**Background**
A builder of small assembly gantries needs an automatic screwdriver slide module with a vacuum nozzle. The host lowers the nozzle on a screw at a presenter, carries it to the hole and holds still while the module drives it. The machines build electronic goods indoors, behind a guard. About 300 modules are needed a year.

**Goals**
- Drive M3 pan-head screws (ISO 7045, cross recess 1, head 5.6 mm) up to 10 mm long, one every 4 s, over two shifts.
- Tightening torque set by hand on the module from 0.5 to 1.5 N m. It stops by itself at that torque and reports it.
- Free bit speed of at least 700 rpm.
- Steady push on the screw of 15 to 45 N, mounted level or bit down. The bit must withstand 100 N endwise.
- End depth adjustable over at least 10 mm.
- The nozzle reaches 45 mm ahead of the mounting plate and enters a pocket 9 mm wide and 12 mm deep.
- The bit can be changed with the module on its host.

**Constraints**
- At most 430 x 120 x 105 mm over the whole stroke, without plugs and hoses, and at most 3.2 kg.
- Host face: four M4 threads, 56 mm apart along the bit and 96 mm across; two 4 mm pins 86 mm apart across, midway between the threads.
- Supplies: air at 0.5 MPa in 6 mm tube; vacuum of -60 kPa in 4 x 2.5 mm tube; 36 V at 60 W continuous, with 9 A for 1 s in 4.
- The maker has machining, sheet metal, welding, moulding, printing and electronics assembly at hand, with suppliers for castings, gears, springs, heat treatment, coatings and standard automation parts.

The designer's answer:

**What the screw asks for**

An M3 x 10 screw needs 20 turns at 0.5 mm pitch. At 800 rpm that takes 1.5 s, which leaves over 2 s of the 4 s cycle for the slide and the host. The hard numbers are 1.5 N m at the bit, a push that stays between 15 and 45 N, and 100 N endwise as the abuse case.

**Where the cylinder goes**

Air is on hand, so a cylinder feeds the driver. Behind the driver, its 117 mm from nose to tail would bring the swept length to over 500 mm, past the 430 allowed. I put it beside the driver, 53.5 mm across from the bit and 40.5 mm below it. The price is a moment: 100 N on the bit gives 5.4 N m sideways and 4.1 N m in pitch. Two ball blocks 82.5 mm apart on one size 15 rail take these as about 65 N and 49 N each, against 7.8 kN rated. One block would carry the load too, but its steel body is only 40 mm long, and the bit's point is 183 mm ahead of the front block's middle, so any tilt shows there.

**A push that the air doesn't set**

An 8 mm bore would push the carriage directly with 25 N at 0.5 MPa. Seal friction and line pressure would then decide the force on the screw. I take a 16 mm bore with 30 mm stroke, which gives 100 N out (201 mm² x 0.5 MPa) and 86 N back, and put a spring between rod and carriage.

The spring has 1 mm wire, 11.5 mm mean diameter and 12 active coils, so its rate is 0.56 N/mm. It is 62 mm long free and 40 mm fitted, a preload of 12 N. The bit meets the screw after 4.8 mm of feed. With the rod fully out, the spring pushes with 26 N there and still with 19 N at the end of the 18 mm feed. With the bit down, the carriage's estimated 1.4 kg adds 14 N, so the most is 40 N.

The spring closes by up to 25.2 mm (30 - 4.8) of the 26 mm it has. Every screw works it nearly to the end, so it is of DH wire, ground and shot-peened. The 0.8 mm left between its coils is under the 5.4 mm that EN 13906-1 asks for in lasting work, so before release the extension's collar must move back and the spring grow by about 5 mm. A screw and a large washer on the rod's extension pull the carriage back without the spring.

An M6 bolt with a urethane bumper stops the drive lug and sets the depth at 1 mm a turn. A brass-tipped screw locks it.

**Torque that stops at the set value**

A current limit alone looks simplest. But the 45 g rotor, 12 mm across, holds about 0.7 J at 12,800 rpm, and at 1.5 N m that would turn a seated screw some 28 degrees further. A mechanical clutch lets go instead.

The motor gives 0.132 N m at its 4.9 A limit. One planetary stage of 4 to 1 would bring only 0.49 N m to the bit. Two stages, with 18-tooth suns and planets in one 54-tooth ring, make 16 to 1: 0.132 x 16 x 0.86 = 1.8 N m, and 800 rpm free.

The clutch could sit on the output shaft, but its spring and nut would then spin. I let it hold the ring gear. Three 4 mm rollers lie in grooves of the ring's front face and in pockets of a fixed, hardened cage. A knurled nut on the nose loads them through a spring, a ring and three push pins, and can be set while everything stands still. Its 8 working turns give 19 to 72 N. At the top, 72 N x 13.6 mm x tan 44° is 0.95 N m before friction; with greased contacts at a friction of about 0.1, I estimate 1.5 N m at the bit.

When the ring slips, a magnet in it passes a Hall switch 18 degrees before the rollers drop into the next grooves. That sets a latch, which brakes the motor and reports the trip. A second latch cuts the drive after 0.2 s of stall.

The bit's 100 N goes through a cross pin and a circlip into a 6900 bearing, which the clutch cage holds in. The front bearing, a 6700, floats. Under the driver mount, 100 N at 27.5 mm above the joint, over half the 8 mm plate, pulls 690 N on four M4 screws, about 170 N each. That is light work for them. At the drive lug the same 100 N acts 28.5 mm beside two M4 screws that stand 12 mm apart, so each takes about 240 N crosswise; their clamping and the lug's step against the carriage's edge hold that.

**The nozzle follows the bit**

The heights of rail, blocks, carriage and mount add up, so a closely fitted nozzle would rub the bit. The nozzle's 12.5 mm seat floats in a 13 mm hole. With the carriage run forward, the bit centres it in its bronze bush, and only then is its nut tightened. A key stops it turning.

Vacuum of 60 kPa over the 5 mm airway holds a screw with 1.2 N, against a weight of about 0.008 N. An O-ring on the 4 mm bit, squeezed 10%, closes the rear. The front 15.5 mm of the nozzle is 7.6 mm thick, for the pocket. A sprung nozzle would forgive a host that comes down too far, but it needs a sliding guide of its own; I keep it fixed and leave the height to the host.

**Making 300 a year**

Tooling for castings or a moulded shell has too few pieces to carry it. Plates, mount, bracket, lug and stop block are milled from 6061; in plan, their inside corners have radii of 3.5 mm or more, to suit a cutter. The driver's shell and housings are turned tubes that pilot in one another and are held by sunk M3 screws. The nose housing is of 7075, as it carries the adjusting thread. The cage and the gears are of hardened 42CrMo4. The cylinder's feet are bent sheet. Rail, cylinder, regulators, motor, bearings, bit and rollers are bought.

**Wires and order of work**

Motor, sensors and a 70 x 29 mm board all ride on the carriage, so no lead flexes inside the module. Only the host's lead at the rear socket follows the feed. Both air tubes and the vacuum tube stand still.

Bracket and rail go on the base first, then the carriage, lined up sideways by a ground bar through mount and bracket. The cylinder's feet are tightened with the rod run out through the lug's bush, so that the rod takes no side load. The driver is built apart: rollers and gears are stacked nose down in the open, the gear housing comes straight down over them, and then the clutch is loaded from the front. The board is plugged in before the shell slides on. Two of the four host screws lie under the carriage and are reached through 7.5 mm holes in it.

**Check against the brief**

- Screws up to 10 mm: met; 13.2 mm of feed remains after the bit meets the screw.
- One every 4 s: met by calculation. Driving takes 1.5 s and the slide's two strokes 0.3 s at 200 mm/s, which leaves the host 2.2 s. Two shifts aren't shown: motor heat and spring fatigue must be worked out, then tested.
- Torque 0.5 to 1.5 N m: to be tested. The range is 0.4 to 1.5 N m at a friction of 0.1. Less friction lowers the top; above about 0.14 the motor may stall before the tightest setting trips. If friction proves lower, a stiffer torque spring is needed; if higher, an earlier stop for the torque nut or a stronger motor.
- Stop and report: to be tested. The timing holds for tightening only; after a slip in reverse, one forward trip must seat the rollers again.
- Speed: met, 800 rpm free.
- Push: to be tested. It is 19 to 40 N by calculation with the rod out, but the drag of the blocks' seals and the O-ring comes off that, and the low end has only 4 N to spare. If they take more, the spring needs more preload.
- 100 N endwise: met by calculation. The 4 mm bit, free over 91.5 mm, buckles only at about 780 N.
- Depth: met, 13.2 mm of useful setting.
- Reach and pocket: met, 51.5 mm ahead of the plate, with a tip of 7.6 x 15.5 mm.
- Bit change on the host: met, with a spanner for the nozzle's nut. The stepped bit can't pass the bush, so nozzle and bit come off together, and the nozzle must be centred again.
- Size: met, 392.5 x 106.5 x 92.5 mm over the stroke, with the depth stop screwed fully back.
- Mass: estimated at 2.6 kg, to be weighed.
- Host face and supplies: met. The screw holes are 56 x 96 mm apart, the pin holes 86 mm. The motor's rated 1.5 A is 54 W, and its 4.9 A peak is within the 9 A.

Two more weak spots are left for the buyer to decide. The slide has no brake, so with the air off and the bit down it can sink to its stop; a rod lock on the cylinder would hold it. It also has no position switch, so the host judges a screw by the trip signal and the turn count, not by its depth; that would take a switch on the base.

design.py (build123d, millimetres) builds the pieces and their assembly, and ends with product, the parts list, where each made piece names the folder of its shop programs. Its other words: bodies: what moves as one, the first standing still; joins: how the copies of a body hold; joints: a tree, each at 0 in the pose drawn; holds_by: the pair that keeps a setting, or hand, or load; stops: copies that meet at the end of a range; couples: gears, screws, belts and cables; followers: pushed along until they touch; springs: their two ends; cables: drawn only; order: each copy with the way it comes from, and how far; show: about six seconds of the product at work; stands: false if it is held, hung or bolted down; mounted: what a wall, door or bench holds; comes_out: pulls right out; planet: wheels on a carrier; part_of: the larger machine; yearly: how many are made in a year; spec: the ratings, loads, sizes and flows of such a product; drives: what moves each axis; tools: tool points with their payload. Part 1 of 3:

FILE: design.py
import functools
import math

from build123d import *

# Pneumatic screwdriver slide with vacuum nozzle. x points to the cylinder, y to the rear, z = 0 is the mounting face.
# Round pieces are built about their own z, which points to the rear.

# ---- Screws, pins and edges
PITCH = {2.5: 0.45, 3: 0.5, 4: 0.7, 5: 0.8, 6: 1}  # ISO 261 coarse
FINE = 1  # pitch of the large threads
RELIEF, RELIEF_DEPTH = 1.5, 0.7  # thread run-outs
SCREW, CLEARANCE, COUNTERBORE, SINK = 4, 4.5, 8, 4.5  # ISO 4762 M4
SCREW_DEPTH = 9.5  # blind M4 threads
COVER_SCREW, COVER_DEPTH = 3, 4.5  # tapped holes for the user's guards and sensors
SMALL_SCREW, SMALL_CLEARANCE, SMALL_COUNTERBORE, SMALL_SINK = 2.5, 2.9, 5, 2.7  # ISO 4762 M2.5
SUNK_SCREW, SUNK_L, SUNK_CLEARANCE, SUNK_HEAD, SUNK_BELOW = 3, 8, 3.4, 6.72, 0.3  # ISO 10642 M3
LOCK_SCREW, LOCK_KEY, LOCK_TIP_IN = 3, 1.5, 0.8  # set screws with a soft tip
DOWEL, DOWEL_L, DOWEL_OUT, DOWEL_DEPTH, DOWEL_SEAT = 3, 10, 4, 6, 7  # ISO 8734
DOWEL_TIGHT, DOWEL_SLIP = 2.975, 3.02  # reamed
EDGE = 0.5
DRILL_POINT = 140
PRESS = 0.02  # interference of pressed pieces
BUSH_OVERSIZE = 0.03  # a sintered bush comes this much over its H7 seat

# ---- Base plate
BASE_T, BASE_L, BASE_RIGHT = 11, 308, 76.5
TONGUE_W, TONGUE_L = 60, 110
BASE_CORNER, BASE_INSIDE_R = 2, 5
TONGUE_HOLE_D, TONGUE_HOLE_Y = 30, 32
WINDOW_W, WINDOW_Y, WINDOW_R = 29, (211, 276), 3.5
GROOVE_W, GROOVE_DEPTH, GROOVE_FRONT, GROOVE_R = 15.05, 2, 49, 3.5
HOST_X, HOST_Y = (-25, 71), (122, 178)
HOST_DOWEL, HOST_DOWEL_DEPTH, HOST_DOWEL_X = 4, 7, (-20, 66)  # H7, for a round and a diamond pin of the host
BASE_COVER_Y = (140.5, 240.5)
SENSOR_HOLE = (17, 68)

# ---- Low profile rail, size 15, and its two blocks
RAIL_W, RAIL_H, RAIL_L, RAIL_FRONT = 15, 12.5, 220, 61
RAIL_PITCH, RAIL_END, RAIL_HEAD, RAIL_SINK = 60, 14, 7.5, 5.3
RAIL_Z = BASE_T - GROOVE_DEPTH
RAIL_SCREW_Y = [RAIL_FRONT + RAIL_END + k * RAIL_PITCH for k in range(4)]
BLOCK_W, BLOCK_H, BLOCK_GAP, BLOCK_L, BLOCK_STEEL = 34, 24, 4.5, 57, 40
BLOCK_SQUARE, BLOCK_THREAD, BLOCK_Y = 26, 6, (138, 220.5)
END_SEAL_T, END_SCREW_D, END_SCREW_X, END_SCREW_Z, NIPPLE_D, NIPPLE_L, NIPPLE_Z = 1.5, 4.5, 12, 13, 4, 4.5, 19

# ---- Carriage plate and driver mount
CARRIAGE_W, CARRIAGE_T, CARRIAGE_Y, CARRIAGE_CORNER = 60, 11, (94.5, 256.5), 1.5
CARRIAGE_Z = RAIL_Z + BLOCK_H
CARRIAGE_TOP = CARRIAGE_Z + CARRIAGE_T
CARRIAGE_WINDOW_W, CARRIAGE_WINDOW_Y, CARRIAGE_WINDOW_R = 25, (159, 191), 3.5
ACCESS_HOLE = 7.5  # lets the left pair of host screws through on their key
AXIS_Z = 71.5
MOUNT_W, MOUNT_T, MOUNT_Y, MOUNT_ABOVE, MOUNT_CORNER = 56, 8, 96, 20, 3
MOUNT_AXIS = AXIS_Z - CARRIAGE_TOP
MOUNT_BORE = 32
MOUNT_SCREW_X, MOUNT_DOWEL_X = (6.5, 15.5), 22.5
MOUNT_COVER_Z = (9.5, 35)
DRIVER_SCREWS = (44, 26)

# ---- Nozzle bracket and nozzle
BRACKET_Y, BRACKET_T, BRACKET_HEAD_T = 2.5, 11, 8
BRACKET_W, BRACKET_FOOT_W, BRACKET_FOOT_H, BRACKET_LEDGE, BRACKET_R = 27, 58, 20, 42, 4.5
BRACKET_AXIS, BRACKET_ABOVE, BRACKET_CORNER = AXIS_Z - BASE_T, 14, 4.5
BRACKET_SCREW_X, BRACKET_DOWEL_X = 9, 19
BRACKET_FOOT_COVER_Z, BRACKET_COVER_Z = (4, 16), 36
NOZZLE_L, NOZZLE_TAIL = 54, 12
NOZZLE_TIP, NOZZLE_MID, NOZZLE_BODY, NOZZLE_COLLAR = 7.6, 9.6, 13.5, 17
NOZZLE_TIP_L, NOZZLE_BODY_L, NOZZLE_COLLAR_L = 15.5, 22, 3
NOZZLE_HOLE, NOZZLE_SEAT, NOZZLE_SEAT_L, NOZZLE_THREAD = 13, 12.5, 6, 12  # the nozzle floats in its hole until its nut clamps it, centred on the bit
KEY, KEY_L, KEY_HOLE, KEY_OUT, KEY_R, KEYWAY_W, KEYWAY_R = 2, 6, 2.02, 2, 8.4, 2.05, 7  # a pin under the collar clocks the nozzle and holds it against its nut
MOUTH_D, MOUTH_DEPTH, MOUTH_LEAD, MOUTH_CUP, AIR_WAY = 5.65, 2.5, 0.5, 118, 5  # takes an ISO 7045 M3 head and cups its dome
GUIDE_D, GUIDE_L, GUIDE_BORE, GUIDE_LEAD_D, GUIDE_LEAD_L = 8, 16, 4.1, 5.5, 6
GUIDE_THREAD, GUIDE_PITCH, GUIDE_THREAD_L, GUIDE_SLOT = 9, 0.75, 3, (1.5, 1)  # the bush unscrews to free the seal
SEAL_BORE, SEAL_CORD, SEAL_GROOVE_D, SEAL_GROOVE_L = 4, 1.5, 6.7, 2  # ISO 3601 O-ring, squeezed 10%
NOZZLE_NUT_D, NOZZLE_NUT_T, NOZZLE_NUT_FLATS = 22, 3.5, 19
STUB_AT, STUB_SEAT, STUB_THREAD, STUB_THREAD_L, STUB_RELIEF = 15.5, 6, 3, 3.5, 1
STUB_COLLAR, STUB_COLLAR_L, STUB_D, STUB_L, STUB_BORE, STUB_FLATS = 6, 1.5, 3.6, 8, 1.5, 5
BARB_D, BARB_NOSE, BARB_NECK, BARB_L = 3.2, 2.2, 2.7, 2.5  # for 4 x 2.5 tube

# ---- Cylinder (ISO 6432, 16 x 30), feet and regulators
FOOT_T, FOOT_R, FOOT_W, FOOT_L, FOOT_AXIS, FOOT_CROWN = 2.5, 2, 44, 18, 20, 11.5
FOOT_SCREWS, FOOT_SCREW_AT, FOOT_HOLE = 32, 13, 16.2
CYLINDER_X, CYLINDER_Y, CYLINDER_Z = 53.5, 203, BASE_T + FOOT_AXIS
CYLINDER_BORE, CYLINDER_STROKE, CYLINDER_L = 16, 30, 86
CYLINDER_TUBE, CYLINDER_HEAD, CYLINDER_HEAD_L = 17.3, 20, 12
CYLINDER_NOSE, CYLINDER_NOSE_PITCH, CYLINDER_NOSE_L, CYLINDER_TAIL_L = 16, 1.5, 17, 14
CYLINDER_NUT_AF, CYLINDER_NUT_T = 22, 6
ROD_D, ROD_OUT, ROD_THREAD_L = 6, 22, 16
PORT, PORT_FACE, PORT_DEPTH = 5, 9.3, 4.3
PORT_AT = (CYLINDER_HEAD_L / 2, CYLINDER_L - CYLINDER_HEAD_L / 2)
PORT_LEAN = -10
REGULATOR_D, REGULATOR_CORE, REGULATOR_Z, REGULATOR_H = 10.5, 6.5, (2, 12), 24
REGULATOR_ARM_Z, REGULATOR_ARM_D, REGULATOR_ARM_L, AIR_TUBE = 7.5, 12, 22.5, 6

# ---- Drive lug, thrust spring and depth stop
LUG_Y, LUG_L, LUG_ARM_L, LUG_H = 113, 24, 14, 16
LUG_X, LUG_STEP_X, LUG_R, LUG_CORNER = (20, 62), 42, 3.5, 1.5
LUG_SCREW_X, LUG_SCREW_Y, LUG_COUNTERBORE = 25, (119.5, 131.5), 7.5
LUG_BUSH = (8, 10, 5.5, 15, 1)  # bore, outside, length, flange, flange thickness
LUG_SEAT, LUG_SEAT_L, LUG_POCKET = LUG_BUSH[1], 3.5, 13  # the spring stands in a pocket, round the end of the bush
THRUST_SPRING = dict(wire=1, outer=12.5, active_coils=12, free_length=62, fitted_length=40)
EXTENSION_D, EXTENSION_L, EXTENSION_THREAD_L = 8.8, 65.5, 14.5
EXTENSION_SHANK, EXTENSION_SHANK_L = 7.9, 34  # runs in the bush
EXTENSION_COLLAR, EXTENSION_COLLAR_L, EXTENSION_FLATS = 14, 3, 12
EXTENSION_Y = LUG_Y - LUG_BUSH[4]
EXTENSION_COLLAR_AT = LUG_Y + LUG_SEAT_L + THRUST_SPRING["fitted_length"] - EXTENSION_Y
PULL_SCREW, WASHER_D, WASHER_BORE, WASHER_T, LOCK_NUT_T = 5, 15, 5.3, 1, 3
STOP_T, STOP_Y, STOP_H, STOP_RELIEF = 13, (58.5, 81.5), 39.5, 1.5
STOP_SCREW_Y = (64, 76)
STOP_LEDGE, STOP_LEDGE_H = 1.5, 2.5  # rests on the base and takes the blow's moment
STOP_BOLT, STOP_BOLT_L, STOP_BOLT_X, STOP_BOLT_Y, STOP_BOLT_Z = 6, 60, 37, 30, 32.5
STOP_LOCK = dict(of="brass", length=5, socket=1.8, tip=1.4, out=0.7)
STOP_LOCK_Y, STOP_BOSS = 66, 8  # on the inner face, ahead of the carriage: the key comes in over the rail
BUMPER_D, BUMPER_L, BUMPER_THREAD_L = 12, 13, 8
BUMPER_Y = STOP_BOLT_Y + STOP_BOLT_L - BUMPER_THREAD_L
FEED = LUG_Y - BUMPER_Y - BUMPER_L
DEPTH_SETTING = ((STOP_Y[1] - BUMPER_Y) / PITCH[STOP_BOLT], FEED / PITCH[STOP_BOLT])  # turns

# ---- Driver: nose and clutch
FLANGE_Y, FLANGE_T, FLANGE_SIZE, FLANGE_CORNER, PILOT_L = MOUNT_Y + MOUNT_T, 6.5, (52, 39), 2, 3
FLANGE_EDGE = 0.3  # broken edge
NOSE_Y, NOSE_D, NOSE_THREAD_L, NOSE_BORE = 60.5, 20, 14.5, 13
NOSE_SHANK = 20.4  # its shoulder stops the torque nut while the clutch can still lift
NECK_D = 35
NOSE_END_Y, NOSE_ROOM = 128, 19
FRONT_BEARING, REAR_BEARING = (10, 15, 4), (10, 22, 6)  # 6700, which floats, and 6900, which takes the bit's thrust
FRONT_BEARING_Y, REAR_BEARING_Y, BEARING_FLOAT, BEARING_PLAY = 64.5, 116, 0.5, 0.1
TORQUE_NUT_Y, TORQUE_NUT_D, TORQUE_NUT_L = 63.5, 28, 26.5
TORQUE_NUT_THREAD_L, TORQUE_NUT_BORE = 8.5, 25.7
TORQUE_LOCK = dict(of="nylon", length=4, socket=1.2, tip=1.5, out=0.75)
TORQUE_LOCK_AT, TORQUE_NUT_TURN = 5.5, -110
CLUTCH_R, ROLLER, PUSH_PIN, PUSH_PIN_L, PUSH_PIN_HOLE = 13.6, 4, 3, 30, 3.15  # DIN 5402 rollers 4 x 4
CAGE_D, CAGE_T, CAGE_BORE, CAGE_PILOT, CAGE_POCKET, CAGE_SCREW_DEPTH = 34.8, 4, 18.5, 21.85, (5, 4.15, 0.8), 7.5
CAM_W, CAM_DEPTH, CAM_R, CAM_GAP = 2.2, 1.2, 1, 0.2  # a roller meets a groove's round shoulders at 44 degrees
THRUST_RING_D, THRUST_RING_T, THRUST_RING_BORE = 30.5, 2.5, 20.6

# ---- Driver: two planetary stages in one ring gear, 16 to 1
MODULE, PRESSURE_ANGLE, BACKLASH, GEAR_TEETH, RING_TEETH, PLANETS = 0.4, 20, 0.04, 18, 54, 3
GEAR_W, GEAR_GAP, PLANET_BORE, PLANET_PIN_L, SUN_SHAFT = 5, 0.15, 3.04, 8, 4
TOOTH_LEAD, BORE_LEAD = 0.4, 0.2  # chamfers that lead teeth and pins in
CARRIER_D, CARRIER_T, CARRIER_PILOT, CARRIER_PILOT_L = 19.6, 3.1, 2.97, 3.5
CARRIER_RECESS = (8.6, 0.8)  # keeps the carrier off the end of the motor's shaft and pinion
PILOT_BUSH = (6, 3, 4)  # outside, bore, length
RING_D, RING_L, RING_ADDENDUM, RING_BORE = 32, 17.3, 0.8, 32.3  # the ring floats on the planets, clear of its housing
MAGNET_D, MAGNET_L, MAGNET_R, MAGNET_HOLE, MAGNET_DEPTH = 2, 2, 14, 2.1, 2.2
MAGNET_LEAD = 18  # degrees of slip between a magnet's passing the trip switch and the rollers' drop into the next grooves
GEAR_WASHER_T, GEAR_WASHER_D, GEAR_WASHER_BORE = 0.5, 32, 9
SUN_BORE = SUN_SHAFT - PRESS
PLANET_R = MODULE * GEAR_TEETH
STAGE_RATIO = 1 + RING_TEETH / GEAR_TEETH
CAGE_END_Y = NOSE_END_Y + CAGE_T
RING_Y, SPINDLE_FLANGE_Y = CAGE_END_Y + CAM_GAP, CAGE_END_Y + 0.5
STAGE_2_Y = SPINDLE_FLANGE_Y + CARRIER_T + GEAR_GAP
CARRIER_Y = STAGE_2_Y + GEAR_W + GEAR_GAP
STAGE_1_Y = CARRIER_Y + CARRIER_T + GEAR_GAP
ROLLER_Y = RING_Y + CAM_R - math.sqrt((ROLLER / 2 + CAM_R) ** 2 - (CAM_W / 2 + CAM_R) ** 2)
PUSH_PIN_Y = ROLLER_Y - ROLLER / 2 - PUSH_PIN_L
TORQUE_SPRING_Y = TORQUE_NUT_Y + TORQUE_NUT_THREAD_L
TORQUE_SETTING = [(y - TORQUE_SPRING_Y) / FINE for y in (NOSE_Y, NOSE_Y + NOSE_THREAD_L + RELIEF)]  # turns from off the thread to the shoulder; the last 8 set 0.4 to 1.5 N m
TORQUE_SPRING = dict(wire=2.2, outer=25.2, active_coils=3, free_length=31, fitted_length=round(PUSH_PIN_Y - THRUST_RING_T - TORQUE_SPRING_Y, 2))

# ---- Driver: spindle, chuck and bit
SPINDLE_Y, SPINDLE_WAIST, SPINDLE_SHOULDER = 46.5, 9.9, 12.5
SPINDLE_NECK, SPINDLE_NECK_L = 11.2, 3  # room for the reamer behind the planet pins
SPINDLE_D = FRONT_BEARING[0] + 0.005  # k5
CHUCK_D, CHUCK_BORE, CHUCK_DEPTH, CHUCK_SHOULDER_Y = 8, 5.03, 20, 58
CHUCK_BALL, CHUCK_BALL_Y, CHUCK_BALL_R, CHUCK_BALL_HOLE = 2, 55, 3, 2.1
DRIVE_PIN, DRIVE_PIN_L, DRIVE_PIN_Y = 2.5, 8, 62.5
DRIVE_PIN_HOLE = DRIVE_PIN - PRESS
DRIVE_PIN_PLAY = 0.1  # to the flat of the bit's half-moon end
DRIVE_PIN_X = DRIVE_PIN / 2 + DRIVE_PIN_PLAY
CIRCLIP_T, CIRCLIP_GROOVE, CIRCLIP_GROOVE_W = 1, 9.6, 1.1  # DIN 471 10 x 1
CIRCLIP_Y = REAR_BEARING_Y - CIRCLIP_GROOVE_W
SLEEVE_D, SLEEVE_L, SLEEVE_POCKET = 14, 11, 11.3
SLEEVE_BORE, SLEEVE_LAND, SLEEVE_RELIEF, SLEEVE_PULL, SLEEVE_SPRING_BORE = 8.02, 2, 9.2, 2, 10.1
COLLAR_D, COLLAR_T, COLLAR_SEAT = 11, 2, 7.2
CHUCK_SPRING = dict(wire=0.6, outer=9.8, active_coils=2, free_length=10.5, fitted_length=5.5)
BIT_Y, BIT_L, BIT_SHANK, BIT_NECK, BIT_STEP_Y = -45, 110, 5, 4, 31.5

# ---- Driver: gear housing, motor, shell, rear cap and board
HOUSING_Y, HOUSING_D, HOUSING_L, HOUSING_LIP_D, HOUSING_LIP_L = 120.5, 41.5, 25, 38, 1
HOUSING_WALL_Y, HOUSING_END_Y = RING_Y + RING_L + GEAR_WASHER_T, 156.5
SHELL_PILOT, PILOT_PLAY = 35.5, 0.04
SEAM_ANGLES, HOUSING_SCREW_Y, SHELL_SCREW_Y, SHELL_SCREW_DEPTH = (30, 90, 210), 125, 153, 5.8  # sunk screws underneath and on the left hold and clock housing and shell
MOTOR_D, MOTOR_L, MOTOR_PILOT, MOTOR_PILOT_L, MOTOR_SCREW_R, ROTOR_D = 26, 70, 12, 2, 9.5, 12
MOTOR_END_Y = HOUSING_END_Y + MOTOR_L
TRIP_D, TRIP_HOLE, TRIP_L, TRIP_R, TRIP_ANGLE = 3, 3.05, 7, 14.6, 270  # on top
SHELL_Y, SHELL_END_Y = HOUSING_Y + HOUSING_L, 322
BAND_D, BAND_END_Y, GRIP_D, GRIP_Y, TAIL_D, TAIL_Y, TAIL_R = 42, 156.5, 37, (160, 245), 41, 254, 1.8
SHELL_BORE = 33
FLUTES, FLUTE_Y, FLUTE_BALL, FLUTE_DEPTH = 12, (168, 239), 6, 0.9
CAP_D, CAP_Y, CAP_WALL, CAP_SCREW_Y, CAP_SCREW_ANGLE = 32.9, 317.5, 3, (296, 311), 90
CRADLE_BORE, CRADLE_Y, CRADLE_UP = 26.2, (MOTOR_END_Y - 8, MOTOR_END_Y + 0.5), 5  # holds the cap on the motor while the shell goes on
SHELF_DROP, BOSS_D, BOSS_H = 10, 5.5, 5
BOARD_W, BOARD_ENDS, BOARD_T, BOARD_Y, BOARD_CORNER = 29, (-33, 37), 1.6, 271.5, 1.5
BOARD_SCREW_X, BOARD_SCREW_AT, BOARD_HOLE, BOARD_THREAD_L = 10.2, 4, 2.7, 5.2
BOARD_Z = AXIS_Z - SHELF_DROP + BOSS_H
PLUGS = {"supply": (-10.6, 21.7), "phases": (0, -28.4), "hall": (-11.2, 8), "trip": (11.3, -7.6), "signals": (11.2, 19.75)}  # on the board
SOCKET_UP = 4  # its wires pass over the board's parts
SOCKET_D, SOCKET_HOLE, SOCKET_BORE, SOCKET_FRONT, SOCKET_BACK, SOCKET_CUPS, SOCKET_PIN_R = 16, 16.2, 13.2, 11.5, 7.5, 4.5, 3.8  # GX16

BOTTOM = (Align.CENTER, Align.CENTER, Align.MIN)
TOP = (Align.CENTER, Align.CENTER, Align.MAX)
FACING = {"+X": (0, 90, 0), "-X": (0, -90, 0), "+Y": (-90, 0, 0), "-Y": (90, 0, 0), "+Z": (0, 0, 0), "-Z": (180, 0, 0)}


def facing(way, *point):
    """A place whose z points the given way."""
    return Location(point, FACING[way])


def middle(pair):
    return sum(pair) / 2


def span(pair):
    return pair[1] - pair[0]


def circle(r, count=PLANETS, start=0):
    return [(r * math.cos(math.radians(start + k * 360 / count)), r * math.sin(math.radians(start + k * 360 / count))) for k in range(count)]


def grid(across, along):
    return [(x * across / 2, y * along / 2) for y in (-1, 1) for x in (-1, 1)]


def radial(d, z, angles=SEAM_ANGLES):
    """Places on a round piece's skin, looking outward."""
    return [Rot(0, 0, angle) * facing("+X", d / 2, 0, z) for angle in angles]


def half_section(rows):
    """Half the section of a round piece, from rows (diameter, z), (diameter, z, chamfer) or (diameter, z, -radius)."""
    with BuildSketch(Plane.XZ) as half:
        with BuildLine():
            Polyline([(row[0] / 2, row[1]) for row in rows], close=True)
        make_face()
        for d, z, size in (row for row in rows if len(row) == 3):
            corner = half.vertices().sort_by_distance((d / 2, z, 0))[0]
            if size > 0:
                chamfer(corner, size)
            else:
                fillet(corner, -size)
    return half.sketch


def point_depth(d, angle=DRILL_POINT):
    return d / 2 / math.tan(math.radians(angle / 2))


@functools.cache
def drilled(d, depth, angle=DRILL_POINT):
    """The room of a blind hole below z = 0."""
    with BuildPart() as hole:
        revolve(half_section([(0, 0), (d, 0), (d, -depth), (0, -depth - point_depth(d, angle))]), Axis.Z)
    return hole.part


@functools.cache
def tapped(d, depth):
    """The room of a blind thread below z = 0, drilled two pitches deeper."""
    with BuildPart() as hole:
        Cylinder(d / 2, depth, align=TOP)
        add(drilled(d - PITCH[d], depth + 2 * PITCH[d]))
    return hole.part


@functools.cache
def countersunk(wall):
    """The room of a sunk screw in a wall below z = 0."""
    mouth = SUNK_HEAD + 2 * SUNK_BELOW
    with BuildPart() as hole:
        revolve(half_section([(0, 0), (mouth, 0), (SUNK_CLEARANCE, (SUNK_CLEARANCE - mouth) / 2), (SUNK_CLEARANCE, -wall - 1), (0, -wall - 1)]), Axis.Z)
    return hole.part


def thread(male, d, start, end, pitch=None):
    start, end = ((0, 0, p) if isinstance(p, (int, float)) else p for p in (start, end))
    return {"male": male, "d": d, "pitch": pitch or PITCH[d], "from": list(start), "to": list(end)}


# ---------------------------------------------------------------- the slide
FOOT_SCREW_PLACES = [(CYLINDER_X + side * FOOT_SCREWS / 2, y) for y in (CYLINDER_Y - FOOT_SCREW_AT, CYLINDER_Y + CYLINDER_L + FOOT_SCREW_AT) for side in (-1, 1)]
HOST_PLACES = [(x, y) for x in HOST_X for y in HOST_Y]
HOST_DOWEL_PLACES = [(x, middle(HOST_Y)) for x in HOST_DOWEL_X]
ACCESS_PLACES = [(HOST_X[0], y) for y in HOST_Y]
BRACKET_SCREW_PLACES = [(side * BRACKET_SCREW_X, BRACKET_Y + BRACKET_T / 2) for side in (-1, 1)]
BRACKET_DOWEL_PLACES = [(side * BRACKET_DOWEL_X, BRACKET_Y + BRACKET_T / 2) for side in (-1, 1)]
BLOCK_SCREW_PLACES = [(x, y + at) for at in BLOCK_Y for x, y in grid(BLOCK_SQUARE, BLOCK_SQUARE)]
LUG_SCREW_PLACES = [(LUG_SCREW_X, y) for y in LUG_SCREW_Y]
MOUNT_SCREW_PLACES = sorted((side * x, MOUNT_Y + MOUNT_T / 2) for side in (-1, 1) for x in MOUNT_SCREW_X)
MOUNT_DOWEL_PLACES = [(side * MOUNT_DOWEL_X, MOUNT_Y + MOUNT_T / 2) for side in (-1, 1)]


def base_outline():
    half = TONGUE_W / 2
    with BuildSketch() as outline:
        Polygon((-half, 0), (half, 0), (half, TONGUE_L), (BASE_RIGHT, TONGUE_L), (BASE_RIGHT, BASE_L), (-half, BASE_L), align=None)
        inside = outline.vertices().sort_by_distance((half, TONGUE_L, 0))[0]
        chamfer(outline.vertices() - [inside], BASE_CORNER)
        fillet(outline.vertices().sort_by_distance((half, TONGUE_L, 0))[0], BASE_INSIDE_R)
    return outline.sketch


def make_base_plate():
    with BuildPart() as base:
        extrude(base_outline(), BASE_T)
        with BuildSketch():
            with Locations((0, TONGUE_HOLE_Y)):
                Circle(TONGUE_HOLE_D / 2)
            with Locations((CYLINDER_X, middle(WINDOW_Y))):
                RectangleRounded(WINDOW_W, span(WINDOW_Y), WINDOW_R)
        extrude(amount=BASE_T, mode=Mode.SUBTRACT)
        chamfer(base.edges().group_by(Axis.Z)[-1], EDGE)
        with BuildSketch(Plane.XY.offset(RAIL_Z)):  # the rail's seat runs out at the rear
            with Locations((0, GROOVE_FRONT)):
                RectangleRounded(GROOVE_W, BASE_L, GROOVE_R, align=(Align.CENTER, Align.MIN))
        extrude(amount=GROOVE_DEPTH, mode=Mode.SUBTRACT)
        with Locations(*[(0, y) for y in RAIL_SCREW_Y], *FOOT_SCREW_PLACES):
            Hole(SCREW / 2)
        with Locations(SENSOR_HOLE):
            Hole(COVER_SCREW / 2)
        with Locations(*[(x, y, BASE_T) for x, y in BRACKET_DOWEL_PLACES]):
            add(drilled(DOWEL_TIGHT, DOWEL_SEAT), mode=Mode.SUBTRACT)
        with Locations(*[(x, y, BASE_T) for x, y in HOST_PLACES], *[facing("-Z", x, y, 0) for x, y in BRACKET_SCREW_PLACES]):
            CounterBoreHole(CLEARANCE / 2, COUNTERBORE / 2, SINK)
        with Locations(*[facing("-Z", x, y, 0) for x, y in HOST_DOWEL_PLACES]):
            add(drilled(HOST_DOWEL, HOST_DOWEL_DEPTH), mode=Mode.SUBTRACT)
            Cone(HOST_DOWEL / 2, HOST_DOWEL / 2 + EDGE, EDGE, align=TOP, mode=Mode.SUBTRACT)
        with Locations(*[facing("+X", TONGUE_W / 2, y, BASE_T / 2) for y in STOP_SCREW_Y]):
            add(tapped(SCREW, SCREW_DEPTH), mode=Mode.SUBTRACT)
        with Locations(*[facing("+X", BASE_RIGHT, y, BASE_T / 2) for y in BASE_COVER_Y]):
            add(tapped(COVER_SCREW, COVER_DEPTH), mode=Mode.SUBTRACT)
    return base.part


def carriage_outline():
    with BuildSketch() as outline:
        with Locations((0, middle(CARRIAGE_Y))):
            Rectangle(CARRIAGE_W, span(CARRIAGE_Y))
        chamfer(outline.vertices(), CARRIAGE_CORNER)
    return outline.sketch


def make_carriage_plate():
    with BuildPart() as plate:
        extrude(carriage_outline(), CARRIAGE_T)
        chamfer(plate.edges().group_by(Axis.Z)[-1], EDGE)
        with BuildSketch():
            with Locations((0, middle(CARRIAGE_WINDOW_Y))):
                RectangleRounded(CARRIAGE_WINDOW_W, span(CARRIAGE_WINDOW_Y), CARRIAGE_WINDOW_R)
        extrude(amount=CARRIAGE_T, mode=Mode.SUBTRACT)
        with Locations(*[(x, y, CARRIAGE_T) for x, y in BLOCK_SCREW_PLACES], *[facing("-Z", x, y, 0) for x, y in MOUNT_SCREW_PLACES]):
            CounterBoreHole(CLEARANCE / 2, COUNTERBORE / 2, SINK)
        with Locations(*[(x, y, CARRIAGE_T) for x, y in LUG_SCREW_PLACES]):
            CounterBoreHole(CLEARANCE / 2, LUG_COUNTERBORE / 2, SINK)
        with Locations(*[(x, y, CARRIAGE_T) for x, y in MOUNT_DOWEL_PLACES]):
            add(drilled(DOWEL_TIGHT, DOWEL_SEAT), mode=Mode.SUBTRACT)
        with Locations(*ACCESS_PLACES):
            Hole(ACCESS_HOLE / 2)
    return plate.part


def mount_outline():
    with BuildSketch() as outline:
        with Locations((0, -MOUNT_AXIS)):
            Rectangle(MOUNT_W, MOUNT_AXIS + MOUNT_ABOVE, align=(Align.CENTER, Align.MIN))
        chamfer(outline.vertices().group_by(Axis.Y)[-1], MOUNT_CORNER)
    return outline.sketch


def make_driver_mount():
    """Its rear face lies on z = 0, the bore is on z, and y is up."""
    with BuildPart() as mount:
        extrude(mount_outline(), MOUNT_T)
        chamfer(mount.edges().group_by(Axis.Z)[-1], EDGE)
        Hole(MOUNT_BORE / 2)
        chamfer(mount.edges().filter_by(GeomType.CIRCLE), EDGE)
        with GridLocations(*DRIVER_SCREWS, 2, 2):
            Hole(SCREW / 2)
        with Locations(*[facing("-Y", x, -MOUNT_AXIS, MOUNT_T / 2) for x, _ in MOUNT_SCREW_PLACES]):
            add(tapped(SCREW, SCREW_DEPTH), mode=Mode.SUBTRACT)
        with Locations(*[facing("-Y", x, -MOUNT_AXIS, MOUNT_T / 2) for x, _ in MOUNT_DOWEL_PLACES]):
            add(drilled(DOWEL_SLIP, DOWEL_DEPTH), mode=Mode.SUBTRACT)
        with Locations(*[facing("+X", MOUNT_W / 2, z - MOUNT_AXIS, MOUNT_T / 2) for z in MOUNT_COVER_Z]):
            add(tapped(COVER_SCREW, COVER_DEPTH), mode=Mode.SUBTRACT)
    return mount.part


def bracket_outline():
    shoulder = BRACKET_FOOT_H - BRACKET_AXIS
    with BuildSketch() as outline:
        with Locations((0, -BRACKET_AXIS)):
            Rectangle(BRACKET_FOOT_W, BRACKET_FOOT_H, align=(Align.CENTER, Align.MIN))
            Rectangle(BRACKET_W, BRACKET_AXIS + BRACKET_ABOVE, align=(Align.CENTER, Align.MIN))
        chamfer(outline.vertices().group_by(Axis.Y)[-1], BRACKET_CORNER)
        corners = outline.vertices().filter_by(lambda v: abs(v.Y - shoulder) < 0.01).sort_by(Axis.X)
        fillet(corners[1:3], BRACKET_R)
        chamfer(outline.vertices().filter_by(lambda v: abs(v.Y - shoulder) < 0.01 and abs(v.X) > BRACKET_W), 2 * EDGE)
    return outline.sketch


def make_nozzle_bracket():
    """Its front face lies on z = 0, the bore is on z, and y is up."""
    with BuildPart() as bracket:
        extrude(bracket_outline(), -BRACKET_T)
        with Locations((0, BRACKET_LEDGE - BRACKET_AXIS, -BRACKET_HEAD_T)):  # room for the nozzle's nut
            Box(TONGUE_W, BRACKET_AXIS, BRACKET_T, align=(Align.CENTER, Align.MIN, Align.MAX), mode=Mode.SUBTRACT)
        chamfer(bracket.edges().group_by(Axis.Z)[-1], EDGE)
        CounterSinkHole(NOZZLE_HOLE / 2, NOZZLE_HOLE / 2 + 0.3, counter_sink_angle=90)
        with Locations((0, -KEY_R)):
            add(drilled(KEY_HOLE, KEY_SEAT), mode=Mode.SUBTRACT)
        with Locations(*[facing("-Y", x, -BRACKET_AXIS, -BRACKET_T / 2) for x, _ in BRACKET_SCREW_PLACES]):
            add(tapped(SCREW, SCREW_DEPTH), mode=Mode.SUBTRACT)
        with Locations(*[facing("-Y", x, -BRACKET_AXIS, -BRACKET_T / 2) for x, _ in BRACKET_DOWEL_PLACES]):
            add(drilled(DOWEL_SLIP, DOWEL_DEPTH), mode=Mode.SUBTRACT)
        with Locations(*[facing("+X", *at) for at in BRACKET_COVER_PLACES]):
            add(tapped(COVER_SCREW, COVER_DEPTH), mode=Mode.SUBTRACT)
    return bracket.part


KEY_SEAT = KEY_L - KEY_OUT + 1
BRACKET_COVER_PLACES = [(x, z - BRACKET_AXIS, -BRACKET_T / 2) for x, z in (*((BRACKET_FOOT_W / 2, z) for z in BRACKET_FOOT_COVER_Z), (BRACKET_W / 2, BRACKET_COVER_Z))]


def lug_outline():
    with BuildSketch() as outline:
        Polygon((LUG_X[0], 0), (LUG_X[1], 0), (LUG_X[1], LUG_ARM_L), (LUG_STEP_X, LUG_ARM_L), (LUG_STEP_X, LUG_L), (LUG_X[0], LUG_L), align=None)
        fillet(outline.vertices().sort_by_distance((LUG_STEP_X, LUG_ARM_L, 0))[0], LUG_R)
    return outline.sketch


def make_drive_lug():
    """Its front face lies on y = 0, and the bush's axis on z = 0."""
    with BuildPart() as lug:
        extrude(lug_outline(), LUG_H / 2, both=True)
        with Locations((CARRIAGE_W / 2, 0, CARRIAGE_Z - CYLINDER_Z)):  # the step that takes the carriage's edge
            Box(CARRIAGE_W, 2 * LUG_L, LUG_H, align=(Align.MAX, Align.CENTER, Align.MIN), mode=Mode.SUBTRACT)
        chamfer(lug.edges().filter_by(Axis.Y).group_by(Axis.X)[-1], LUG_CORNER)
        with Locations(facing("-Y", CYLINDER_X, 0, 0)):
            CounterSinkHole(LUG_SEAT / 2, LUG_SEAT / 2 + LUG_BUSH[4], counter_sink_angle=90)
        with Locations(facing("+Y", CYLINDER_X, LUG_SEAT_L, 0)):
            Cylinder(LUG_POCKET / 2, LUG_ARM_L, align=BOTTOM, mode=Mode.SUBTRACT)
        with Locations(*[(x, y - LUG_Y) for x, y in LUG_SCREW_PLACES]):
            Hole(SCREW / 2)
    return lug.part


def stop_outline():
    with BuildSketch() as outline:
        Rectangle(span(STOP_Y), STOP_H, align=(Align.CENTER, Align.MIN))
        chamfer(outline.vertices(), 2 * EDGE)
    return outline.sketch


STOP_BOLT_AT = STOP_BOLT_X - TONGUE_W / 2
STOP_LOCK_PLACE = (STOP_LOCK_Y - middle(STOP_Y), STOP_BOLT_Z)


def make_stop_block():
    """The face against the base lies on z = 0; x runs along the rail, and y is up."""
    with BuildPart() as block:
        extrude(stop_outline(), STOP_T)
        chamfer(block.edges().group_by(Axis.Z)[-1], EDGE)
        with Locations((0, BASE_T, 0)):
            Box(span(STOP_Y), STOP_LEDGE_H, STOP_LEDGE, align=(Align.CENTER, Align.MIN, Align.MAX))
        with Locations((0, BASE_T + STOP_LEDGE_H, 0)):  # clears the carriage
            Box(2 * span(STOP_Y), STOP_H, STOP_RELIEF, align=(Align.CENTER, Align.MIN, Align.MIN), mode=Mode.SUBTRACT)
        with Locations(*[(y - middle(STOP_Y), BASE_T / 2, STOP_T) for y in STOP_SCREW_Y]):
            CounterBoreHole(CLEARANCE / 2, COUNTERBORE / 2, SINK)
        with Locations(facing("+X", 0, STOP_BOLT_Z, STOP_BOLT_AT)):
            Hole(STOP_BOLT / 2)
        with Locations((*STOP_LOCK_PLACE, -STOP_LEDGE)):
            Cylinder(STOP_BOSS / 2, STOP_LEDGE + STOP_RELIEF, align=BOTTOM)
            Cylinder(LOCK_SCREW / 2, STOP_LEDGE + STOP_BOLT_AT, align=BOTTOM, mode=Mode.SUBTRACT)
    return block.part


def foot_upright():
    """The upright above the bend, with the cylinder's axis at the origin."""
    low = FOOT_T + FOOT_R - FOOT_AXIS
    lean = math.atan2(low, FOOT_W / 2) + math.acos(FOOT_CROWN / math.hypot(low, FOOT_W / 2))
    x, y = FOOT_CROWN * math.cos(lean), FOOT_CROWN * math.sin(lean)
    with BuildSketch() as upright:
        with BuildLine():
            Polyline((-x, y), (-FOOT_W / 2, low), (FOOT_W / 2, low), (x, y))
            ThreePointArc((x, y), (0, FOOT_CROWN), (-x, y))
        make_face()
        Circle(FOOT_HOLE / 2, mode=Mode.SUBTRACT)
    return upright.sketch


def foot_sole():
    with BuildSketch() as sole:
        with Locations((0, -FOOT_T - FOOT_R)):
            Rectangle(FOOT_W, FOOT_L - FOOT_T - FOOT_R, align=(Align.CENTER, Align.MAX))
        fillet(sole.vertices().group_by(Axis.Y)[0], FOOT_R)
        with Locations((0, -FOOT_SCREW_AT)), GridLocations(FOOT_SCREWS, 0, 2, 1):
            Circle(CLEARANCE / 2, mode=Mode.SUBTRACT)
    return sole.sketch


def make_cylinder_foot():
    """It stands on z = 0, and the cylinder's shoulder bears on y = 0."""
    bend = FOOT_T + FOOT_R
    with BuildPart() as foot:
        extrude(foot_sole(), FOOT_T)
        revolve(foot.faces().sort_by(Axis.Y)[-1], Axis((0, -bend, bend), (1, 0, 0)), 90)
        extrude(Plane.XZ * Pos(0, FOOT_AXIS) * foot_upright(), FOOT_T, dir=(0, -1, 0))
    return foot.part


def extension_profile():
    collar = EXTENSION_COLLAR_AT
    return [(0, 0), (EXTENSION_SHANK, 0, 0.3), (EXTENSION_SHANK, EXTENSION_SHANK_L), (EXTENSION_D, EXTENSION_SHANK_L + 1), (EXTENSION_D, collar), (EXTENSION_COLLAR, collar, 0.3),
            (EXTENSION_COLLAR, collar + EXTENSION_COLLAR_L, 0.3), (EXTENSION_D, collar + EXTENSION_COLLAR_L), (EXTENSION_D, EXTENSION_L, 0.3), (0, EXTENSION_L)]


def make_rod_extension():
    with BuildPart() as extension:
        revolve(half_section(extension_profile()), Axis.Z)
        with Locations(facing("-Z", 0, 0, 0)):
            add(tapped(PULL_SCREW, EXTENSION_THREAD_L), mode=Mode.SUBTRACT)
        with Locations((0, 0, EXTENSION_L)):
            add(tapped(ROD_D, EXTENSION_THREAD_L), mode=Mode.SUBTRACT)
        with GridLocations(0, 2 * EXTENSION_FLATS, 1, 2):  # spanner flats
            Box(EXTENSION_COLLAR, EXTENSION_FLATS, EXTENSION_L, align=BOTTOM, mode=Mode.SUBTRACT)
    return extension.part


# ---------------------------------------------------------------- the nozzle
GUIDE_AT, GUIDE_CORE = NOZZLE_TAIL - GUIDE_L, GUIDE_THREAD - GUIDE_PITCH
GUIDE_TAPPED, GUIDE_DRILLED = (NOZZLE_TAIL - GUIDE_THREAD_L - pitches * GUIDE_PITCH for pitches in (2, 4))


def nozzle_profile():
    tip, relief = -NOZZLE_L, NOZZLE_THREAD - 2 * RELIEF_DEPTH
    mid = tip + NOZZLE_TIP_L
    return [(MOUTH_D, tip, MOUTH_LEAD), (NOZZLE_TIP, tip, 0.2), (NOZZLE_TIP, mid), (NOZZLE_MID, mid + 1), (NOZZLE_MID, -NOZZLE_BODY_L - 1), (NOZZLE_BODY, -NOZZLE_BODY_L + 1),
            (NOZZLE_BODY, -NOZZLE_COLLAR_L), (NOZZLE_COLLAR, -NOZZLE_COLLAR_L, 0.8), (NOZZLE_COLLAR, 0, 0.2), (NOZZLE_SEAT, 0), (NOZZLE_SEAT, NOZZLE_SEAT_L - EDGE), (NOZZLE_THREAD, NOZZLE_SEAT_L),
            (relief, NOZZLE_SEAT_L), (relief, NOZZLE_SEAT_L + RELIEF), (NOZZLE_THREAD, NOZZLE_SEAT_L + RELIEF), (NOZZLE_THREAD, NOZZLE_TAIL, 0.6),
            (GUIDE_THREAD, NOZZLE_TAIL), (GUIDE_THREAD, GUIDE_TAPPED), (GUIDE_CORE, GUIDE_TAPPED), (GUIDE_CORE, GUIDE_DRILLED), (GUIDE_D, GUIDE_DRILLED - 0.3),
            (GUIDE_D, GUIDE_AT), (SEAL_GROOVE_D, GUIDE_AT), (SEAL_GROOVE_D, GUIDE_AT - SEAL_GROOVE_L), (AIR_WAY, GUIDE_AT - SEAL_GROOVE_L),
            (AIR_WAY, tip + MOUTH_DEPTH + point_depth(MOUTH_D - AIR_WAY, MOUTH_CUP)), (MOUTH_D, tip + MOUTH_DEPTH)]


def make_nozzle():
    """Its collar bears on the bracket at z = 0."""
    with BuildPart() as nozzle:
        revolve(half_section(nozzle_profile()), Axis.Z)
        with Locations(facing("+X", STUB_SEAT, 0, -STUB_AT)):
            Cylinder(STUB_COLLAR / 2 + 0.5, NOZZLE_BODY, align=BOTTOM, mode=Mode.SUBTRACT)
            Cylinder(STUB_THREAD / 2, STUB_SEAT, align=TOP, mode=Mode.SUBTRACT)
        with Locations((0, KEYWAY_R)):
            Box(KEYWAY_W, NOZZLE_COLLAR, NOZZLE_COLLAR_L, align=(Align.CENTER, Align.MIN, Align.MAX), mode=Mode.SUBTRACT)
    return nozzle.part


def guide_bush_profile():
    pilot, lead, shoulder = GUIDE_D - 0.02, GUIDE_L - GUIDE_LEAD_L, GUIDE_L - GUIDE_THREAD_L
    return [(GUIDE_BORE, 0), (pilot, 0, 0.3), (pilot, shoulder), (GUIDE_THREAD, shoulder + EDGE), (GUIDE_THREAD, GUIDE_L, 0.3), (GUIDE_LEAD_D, GUIDE_L, 0.3), (GUIDE_LEAD_D, lead),
            (GUIDE_BORE, lead - point_depth(GUIDE_LEAD_D - GUIDE_BORE))]


def make_guide_bush():
    with BuildPart() as bush:
        revolve(half_section(guide_bush_profile()), Axis.Z)
        with Locations((0, 0, GUIDE_L)):  # for a screwdriver
            Box(NOZZLE_THREAD, *GUIDE_SLOT, align=TOP, mode=Mode.SUBTRACT)
    return bush.part


def nozzle_nut_profile():
    return [(NOZZLE_THREAD, 0), (NOZZLE_NUT_D, 0, 0.3), (NOZZLE_NUT_D, NOZZLE_NUT_T, EDGE), (NOZZLE_THREAD, NOZZLE_NUT_T)]


def make_nozzle_nut():
    with BuildPart() as nut:
        revolve(half_section(nozzle_nut_profile()), Axis.Z)
        Box(NOZZLE_NUT_D, NOZZLE_NUT_FLATS, NOZZLE_NUT_T, align=BOTTOM, mode=Mode.INTERSECT)
    return nut.part


BARB_NECK_AT = (STUB_L - 2 * BARB_L, STUB_L - BARB_L)


def stub_profile():
    root, barb = BARB_NECK_AT
    return [(STUB_BORE, -STUB_THREAD_L), (STUB_THREAD, -STUB_THREAD_L, 0.3), (STUB_THREAD, -STUB_RELIEF), (STUB_THREAD - 0.6, -STUB_RELIEF), (STUB_THREAD - 0.6, 0), (STUB_COLLAR, 0), (STUB_COLLAR, STUB_COLLAR_L, 0.3),
            (STUB_D, STUB_COLLAR_L), (STUB_D, root), (BARB_NECK, root), (BARB_NECK, barb), (BARB_D, barb), (BARB_D, barb + 0.4), (BARB_NOSE, STUB_L), (STUB_BORE, STUB_L)]


def make_vacuum_stub():
    with BuildPart() as stub:
        revolve(half_section(stub_profile()), Axis.Z)
        Box(STUB_COLLAR, STUB_FLATS, 2 * STUB_L, mode=Mode.INTERSECT)
    return stub.part


# ---------------------------------------------------------------- the driver
FRONT_SEAT, REAR_SEAT = FRONT_BEARING[1] + 0.01, REAR_BEARING[1] + 0.01  # H7: the outer rings slide in
FRONT_SEAT_END, REAR_SEAT_END = FRONT_BEARING_Y + FRONT_BEARING[2] + BEARING_FLOAT - FLANGE_Y, REAR_BEARING_Y - BEARING_PLAY - FLANGE_Y
FLANGE_BLANK = math.ceil(math.hypot(*FLANGE_SIZE))
BETWEEN = 180 / PLANETS  # screws stand between the push pins and the planets
CAGE_SCREW_PLACES, MOTOR_SCREW_PLACES = circle(CLUTCH_R, start=BETWEEN), circle(MOTOR_SCREW_R, start=BETWEEN)
MAGNET_PLACES, TRIP_PLACE = circle(MAGNET_R, start=TRIP_ANGLE + MAGNET_LEAD), circle(TRIP_R, 1, TRIP_ANGLE)[0]


def nose_housing_profile():
    front, end = NOSE_Y - FLANGE_Y, NOSE_END_Y - FLANGE_Y
    pilot, neck, run_out, relief = MOUNT_BORE - 0.03, NECK_D - PILOT_PLAY, front + NOSE_THREAD_L, NOSE_D - 2 * RELIEF_DEPTH
    return [(FRONT_SEAT, front, 0.3), (NOSE_D, front, 0.7), (NOSE_D, run_out), (relief, run_out), (relief, run_out + RELIEF), (NOSE_SHANK, run_out + RELIEF),
            (NOSE_SHANK, -PILOT_L), (pilot, -PILOT_L, 0.3), (pilot, 0), (FLANGE_BLANK, 0), (FLANGE_BLANK, FLANGE_T), (neck, FLANGE_T), (neck, end, EDGE),
            (REAR_SEAT, end, EDGE), (REAR_SEAT, REAR_SEAT_END), (NOSE_ROOM, REAR_SEAT_END), (NOSE_ROOM, 0), (NOSE_BORE, 0), (NOSE_BORE, FRONT_SEAT_END), (FRONT_SEAT, FRONT_SEAT_END)]


def flange_outline():
    with BuildSketch() as outline:
        RectangleRounded(*FLANGE_SIZE, FLANGE_CORNER)
    return outline.sketch


def make_nose_housing():
    """Its flange bears on the mount at z = 0."""
    with BuildPart() as housing:
        revolve(half_section(nose_housing_profile()), Axis.Z)
        extrude(flange_outline(), FLANGE_Y - NOSE_Y, both=True, mode=Mode.INTERSECT)
        chamfer(housing.faces().filter_by(Plane.XY).filter_by_position(Axis.Z, FLANGE_T - EDGE, FLANGE_T + EDGE)[0].outer_wire().edges(), FLANGE_EDGE)
        with GridLocations(*DRIVER_SCREWS, 2, 2):
            Hole(CLEARANCE / 2)
        with PolarLocations(CLUTCH_R, PLANETS):  # for the clutch's push pins
            Hole(PUSH_PIN_HOLE / 2)
        with Locations(*[(x, y, NOSE_END_Y - FLANGE_Y) for x, y in CAGE_SCREW_PLACES]):
            add(tapped(SMALL_SCREW, CAGE_SCREW_DEPTH), mode=Mode.SUBTRACT)
        with Locations(*radial(NECK_D, HOUSING_SCREW_Y - FLANGE_Y)):
            Cylinder(SUNK_SCREW / 2, SUNK_L, align=TOP, mode=Mode.SUBTRACT)
    return housing.part


def cage_profile():
    front = REAR_BEARING_Y + REAR_BEARING[2] - NOSE_END_Y
    return [(CAGE_BORE, front, 0.2), (CAGE_PILOT, front, 0.3), (CAGE_PILOT, 0, -EDGE), (CAGE_D, 0, 0.2), (CAGE_D, CAGE_T, 0.2), (CAGE_BORE, CAGE_T, 0.2)]


def cage_pockets():
    with BuildSketch() as pockets:
        with PolarLocations(CLUTCH_R, PLANETS):
            RectangleRounded(*CAGE_POCKET)
    return pockets.sketch


def make_clutch_cage():
    """It bears on the nose housing at z = 0. Its hardened pockets take the clutch's torque, and its pilot holds the rear bearing in."""
    with BuildPart() as cage:
        revolve(half_section(cage_profile()), Axis.Z)
        extrude(cage_pockets(), CAGE_T, both=True, mode=Mode.SUBTRACT)
        with Locations(*[(x, y, CAGE_T) for x, y in CAGE_SCREW_PLACES]):
            CounterBoreHole(SMALL_CLEARANCE / 2, SMALL_COUNTERBORE / 2, SMALL_SINK)
    return cage.part


def torque_nut_profile():
    return [(NOSE_D, 0), (TORQUE_NUT_D, 0, 1.5), (TORQUE_NUT_D, TORQUE_NUT_L, EDGE), (TORQUE_NUT_BORE, TORQUE_NUT_L, 0.2), (TORQUE_NUT_BORE, TORQUE_NUT_THREAD_L), (NOSE_D, TORQUE_NUT_THREAD_L)]


def make_torque_nut():  # the lathe knurls it over its length; it is drawn smooth
    with BuildPart() as nut:
        revolve(half_section(torque_nut_profile()), Axis.Z)
        with Locations(facing("+X", 0, 0, TORQUE_LOCK_AT)):
            Cylinder(LOCK_SCREW / 2, TORQUE_NUT_D, align=BOTTOM, mode=Mode.SUBTRACT)
    return nut.part


def thrust_ring_profile():
    return [(THRUST_RING_BORE, 0, 0.2), (THRUST_RING_D, 0, 0.2), (THRUST_RING_D, THRUST_RING_T, 0.2), (THRUST_RING_BORE, THRUST_RING_T, 0.2)]


def make_thrust_ring():
    with BuildPart() as ring:
        revolve(half_section(thrust_ring_profile()), Axis.Z)
    return ring.part


SPINDLE_L = SPINDLE_FLANGE_Y + CARRIER_T - SPINDLE_Y
PILOT_HOLE, PILOT_DEPTH = PILOT_BUSH[0], PILOT_BUSH[2] + 0.8
FRONT_JOURNAL = (FRONT_BEARING_Y - SPINDLE_Y, FRONT_BEARING_Y + FRONT_BEARING[2] + BEARING_FLOAT - SPINDLE_Y)

def spindle_profile():
    shoulder, groove, rear, flange = (y - SPINDLE_Y for y in (CHUCK_SHOULDER_Y, CIRCLIP_Y, REAR_BEARING_Y + REAR_BEARING[2], SPINDLE_FLANGE_Y))
    (start, end), seat, neck = FRONT_JOURNAL, groove - 2, flange - SPINDLE_NECK_L
    return [(0, 0), (COLLAR_SEAT + PRESS, 0, 0.3), (COLLAR_SEAT + PRESS, COLLAR_T), (CHUCK_D - 0.05, COLLAR_T), (CHUCK_D - 0.05, shoulder), (SPINDLE_WAIST, shoulder, 0.1),
            (SPINDLE_WAIST, start - 0.5), (SPINDLE_D, start), (SPINDLE_D, end), (SPINDLE_WAIST, end + 1), (SPINDLE_WAIST, seat - 1), (SPINDLE_D, seat),
            (SPINDLE_D, groove), (CIRCLIP_GROOVE, groove), (CIRCLIP_GROOVE, groove + CIRCLIP_GROOVE_W), (SPINDLE_D, groove + CIRCLIP_GROOVE_W), (SPINDLE_D, rear),
            (SPINDLE_SHOULDER, rear), (SPINDLE_SHOULDER, neck), (SPINDLE_NECK, neck), (SPINDLE_NECK, flange), (CARRIER_D, flange, 0.2), (CARRIER_D, SPINDLE_L, 0.2), (0, SPINDLE_L)]


CHUCK_BALL_SEAT = CHUCK_BORE / 2 - 0.05


def make_spindle():
    """Bit socket in front; its rear flange is the second stage's planet carrier."""
    with BuildPart() as spindle:
        revolve(half_section(spindle_profile()), Axis.Z)
        with Locations(facing("-Z", 0, 0, 0)):
            add(drilled(CHUCK_BORE, CHUCK_DEPTH), mode=Mode.SUBTRACT)
        with Locations((0, 0, SPINDLE_L)):
            add(drilled(PILOT_HOLE, PILOT_DEPTH), mode=Mode.SUBTRACT)
            with PolarLocations(PLANET_R, PLANETS):
                Cylinder(DOWEL_TIGHT / 2, CARRIER_T, align=TOP, mode=Mode.SUBTRACT)
        with Locations(facing("+Y", DRIVE_PIN_X, 0, DRIVE_PIN_Y - SPINDLE_Y)):
            Hole(DRIVE_PIN_HOLE / 2)
        with Locations(facing("+Y", 0, CHUCK_D / 2, CHUCK_BALL_Y - SPINDLE_Y)):  # the drill's point keeps the ball in
            add(drilled(CHUCK_BALL_HOLE, CHUCK_D / 2 - CHUCK_BALL_SEAT, 118), mode=Mode.SUBTRACT)
    return spindle.part


SLEEVE_Y = CHUCK_SHOULDER_Y - SLEEVE_L
CHUCK_SPRING_Y = SPINDLE_Y + COLLAR_T


def sleeve_profile():
    land, stop = (CHUCK_SPRING_Y + length - SLEEVE_Y for length in (CHUCK_SPRING["fitted_length"], SLEEVE_PULL))
    return [(SLEEVE_POCKET, 0, 0.2), (SLEEVE_D, 0, 0.6), (SLEEVE_D, SLEEVE_L, 0.3), (SLEEVE_RELIEF, SLEEVE_L), (SLEEVE_RELIEF, land + SLEEVE_LAND + 0.3),
            (SLEEVE_BORE, land + SLEEVE_LAND - 0.3), (SLEEVE_BORE, land), (SLEEVE_SPRING_BORE, land), (SLEEVE_SPRING_BORE, stop), (SLEEVE_POCKET, stop)]


def make_chuck_sleeve():
    with BuildPart() as sleeve:
        revolve(half_section(sleeve_profile()), Axis.Z)
    return sleeve.part


def collar_profile():
    return [(COLLAR_SEAT, 0), (COLLAR_D, 0, 0.4), (COLLAR_D, COLLAR_T), (COLLAR_SEAT, COLLAR_T, 0.15)]


def make_chuck_collar():
    with BuildPart() as collar:
        revolve(half_section(collar_profile()), Axis.Z)
    return collar.part


def toothed(teeth, root, tip, thickness):
    """Involute teeth between two radii, the first on +x; thickness is taken on the pitch circle."""
    pitch, angle = MODULE * teeth / 2, math.radians(PRESSURE_ANGLE)
    base = pitch * math.cos(angle)
    start = max(root, base)

    def flank(r, k, side):
        roll = math.acos(min(base / r, 1))
        turn = 2 * math.pi * k / teeth + side * (thickness / 2 / pitch + math.tan(angle) - angle - math.tan(roll) + roll)
        return r * math.cos(turn), r * math.sin(turn)

    with BuildSketch() as wheel:
        with BuildLine():
            for k in range(teeth):
                for side in (-1, 1):
                    ThreePointArc(*(flank(r, k, side) for r in (start, (start + tip) / 2, tip)))
                    if root < start:
                        Line(flank(root, k, side), flank(start, k, side))
                Line(flank(tip, k, -1), flank(tip, k, 1))
                Line(flank(root, k, 1), flank(root, k + 1, -1))
        make_face()
    return wheel.sketch


GEAR_D = MODULE * (GEAR_TEETH + 2)


def gear_blank(bore):
    return [(bore, 0, BORE_LEAD), (GEAR_D, 0, TOOTH_LEAD), (GEAR_D, GEAR_W, TOOTH_LEAD), (bore, GEAR_W, BORE_LEAD)]


def gear(bore):
    with BuildPart() as wheel:
        revolve(half_section(gear_blank(bore)), Axis.Z)
        extrude(toothed(GEAR_TEETH, GEAR_D / 2 - 2.25 * MODULE, GEAR_D / 2 + 0.1, MODULE * math.pi / 2 - BACKLASH), GEAR_W, mode=Mode.INTERSECT)
    return wheel.part


def make_sun_gear():
    return gear(SUN_BORE)


def make_planet_gear():
    return gear(PLANET_BORE)


RING_TIP_D = MODULE * (RING_TEETH - 2 * RING_ADDENDUM)


def ring_gaps():
    return toothed(RING_TEETH, RING_TIP_D / 2, MODULE * (RING_TEETH / 2 + 1.25), MODULE * math.pi / 2 + BACKLASH).rotate(Axis.Z, 180 / RING_TEETH)


def ring_profile():
    return [(RING_TIP_D, 0, TOOTH_LEAD), (RING_D, 0, 0.3), (RING_D, RING_L, 0.3), (RING_TIP_D, RING_L, TOOTH_LEAD)]


def cam_groove():
    half, land = CAM_W / 2, CAM_W / 2 + 2 * CAM_R
    with BuildSketch(Plane.YZ) as section:
        Polygon((land, -1), (land, 0), (half, 0), (half, CAM_DEPTH), (-half, CAM_DEPTH), (-half, 0), (-land, 0), (-land, -1), align=None)
        fillet(section.vertices().sort_by_distance((0, 0, 0))[:2], CAM_R)
    with BuildPart() as groove:
        extrude(section.sketch, RING_D, dir=(1, 0, 0))
    return groove.part


def make_ring_gear():
    """Its front face is the clutch's cam; magnets in its rear face, south pole out, pass the trip switch as it nears the end of a slip."""
    groove = cam_groove()
    with BuildPart() as ring:
        revolve(half_section(ring_profile()), Axis.Z)
        with PolarLocations(0, PLANETS):
            add(groove, mode=Mode.SUBTRACT)
        extrude(ring_gaps(), RING_L, dir=(0, 0, 1), mode=Mode.SUBTRACT)
        with Locations(*[(x, y, RING_L) for x, y in MAGNET_PLACES]):
            Cylinder(MAGNET_HOLE / 2, MAGNET_DEPTH, align=TOP, mode=Mode.SUBTRACT)
    return ring.part


def carrier_profile():
    sun = -GEAR_GAP - GEAR_W
    tip = sun - GEAR_GAP - CARRIER_PILOT_L
    return [(0, tip), (CARRIER_PILOT, tip, 0.3), (CARRIER_PILOT, sun), (SUN_SHAFT, sun, 0.3), (SUN_SHAFT, -GEAR_GAP), (SUN_SHAFT + 1.5, -GEAR_GAP), (SUN_SHAFT + 1.5, 0),
            (CARRIER_D, 0, 0.2), (CARRIER_D, CARRIER_T, 0.2), (0, CARRIER_T)]


def make_planet_carrier():
    with BuildPart() as carrier:
        revolve(half_section(carrier_profile()), Axis.Z)
        with Locations((0, 0, CARRIER_T)):
            Cylinder(CARRIER_RECESS[0] / 2, CARRIER_RECESS[1], align=TOP, mode=Mode.SUBTRACT)
        with PolarLocations(PLANET_R, PLANETS):
            Hole(DOWEL_TIGHT / 2)
    return carrier.part


def make_gear_washer():  # of bronze, so that the magnets' field reaches the trip switch
    with BuildPart() as washer:
        with BuildSketch():
            Circle(GEAR_WASHER_D / 2)
            Circle(GEAR_WASHER_BORE / 2, mode=Mode.SUBTRACT)
        extrude(amount=GEAR_WASHER_T)
    return washer.part


HOUSING_SEAT, HOUSING_WALL, HOUSING_END = (y - HOUSING_Y for y in (CAGE_END_Y, HOUSING_WALL_Y, HOUSING_END_Y))
HOUSING_SPIGOT = SHELL_PILOT - PILOT_PLAY


def gear_housing_profile():
    return [(NECK_D, -HOUSING_LIP_L, EDGE), (HOUSING_LIP_D, -HOUSING_LIP_L, EDGE), (HOUSING_LIP_D, 0), (HOUSING_D, 0, 1), (HOUSING_D, HOUSING_L, 0.2), (HOUSING_SPIGOT, HOUSING_L),
            (HOUSING_SPIGOT, HOUSING_END, EDGE), (MOTOR_PILOT + 0.02, HOUSING_END, 0.3), (MOTOR_PILOT + 0.02, HOUSING_WALL), (RING_BORE, HOUSING_WALL), (RING_BORE, HOUSING_SEAT, 0.3), (NECK_D, HOUSING_SEAT)]
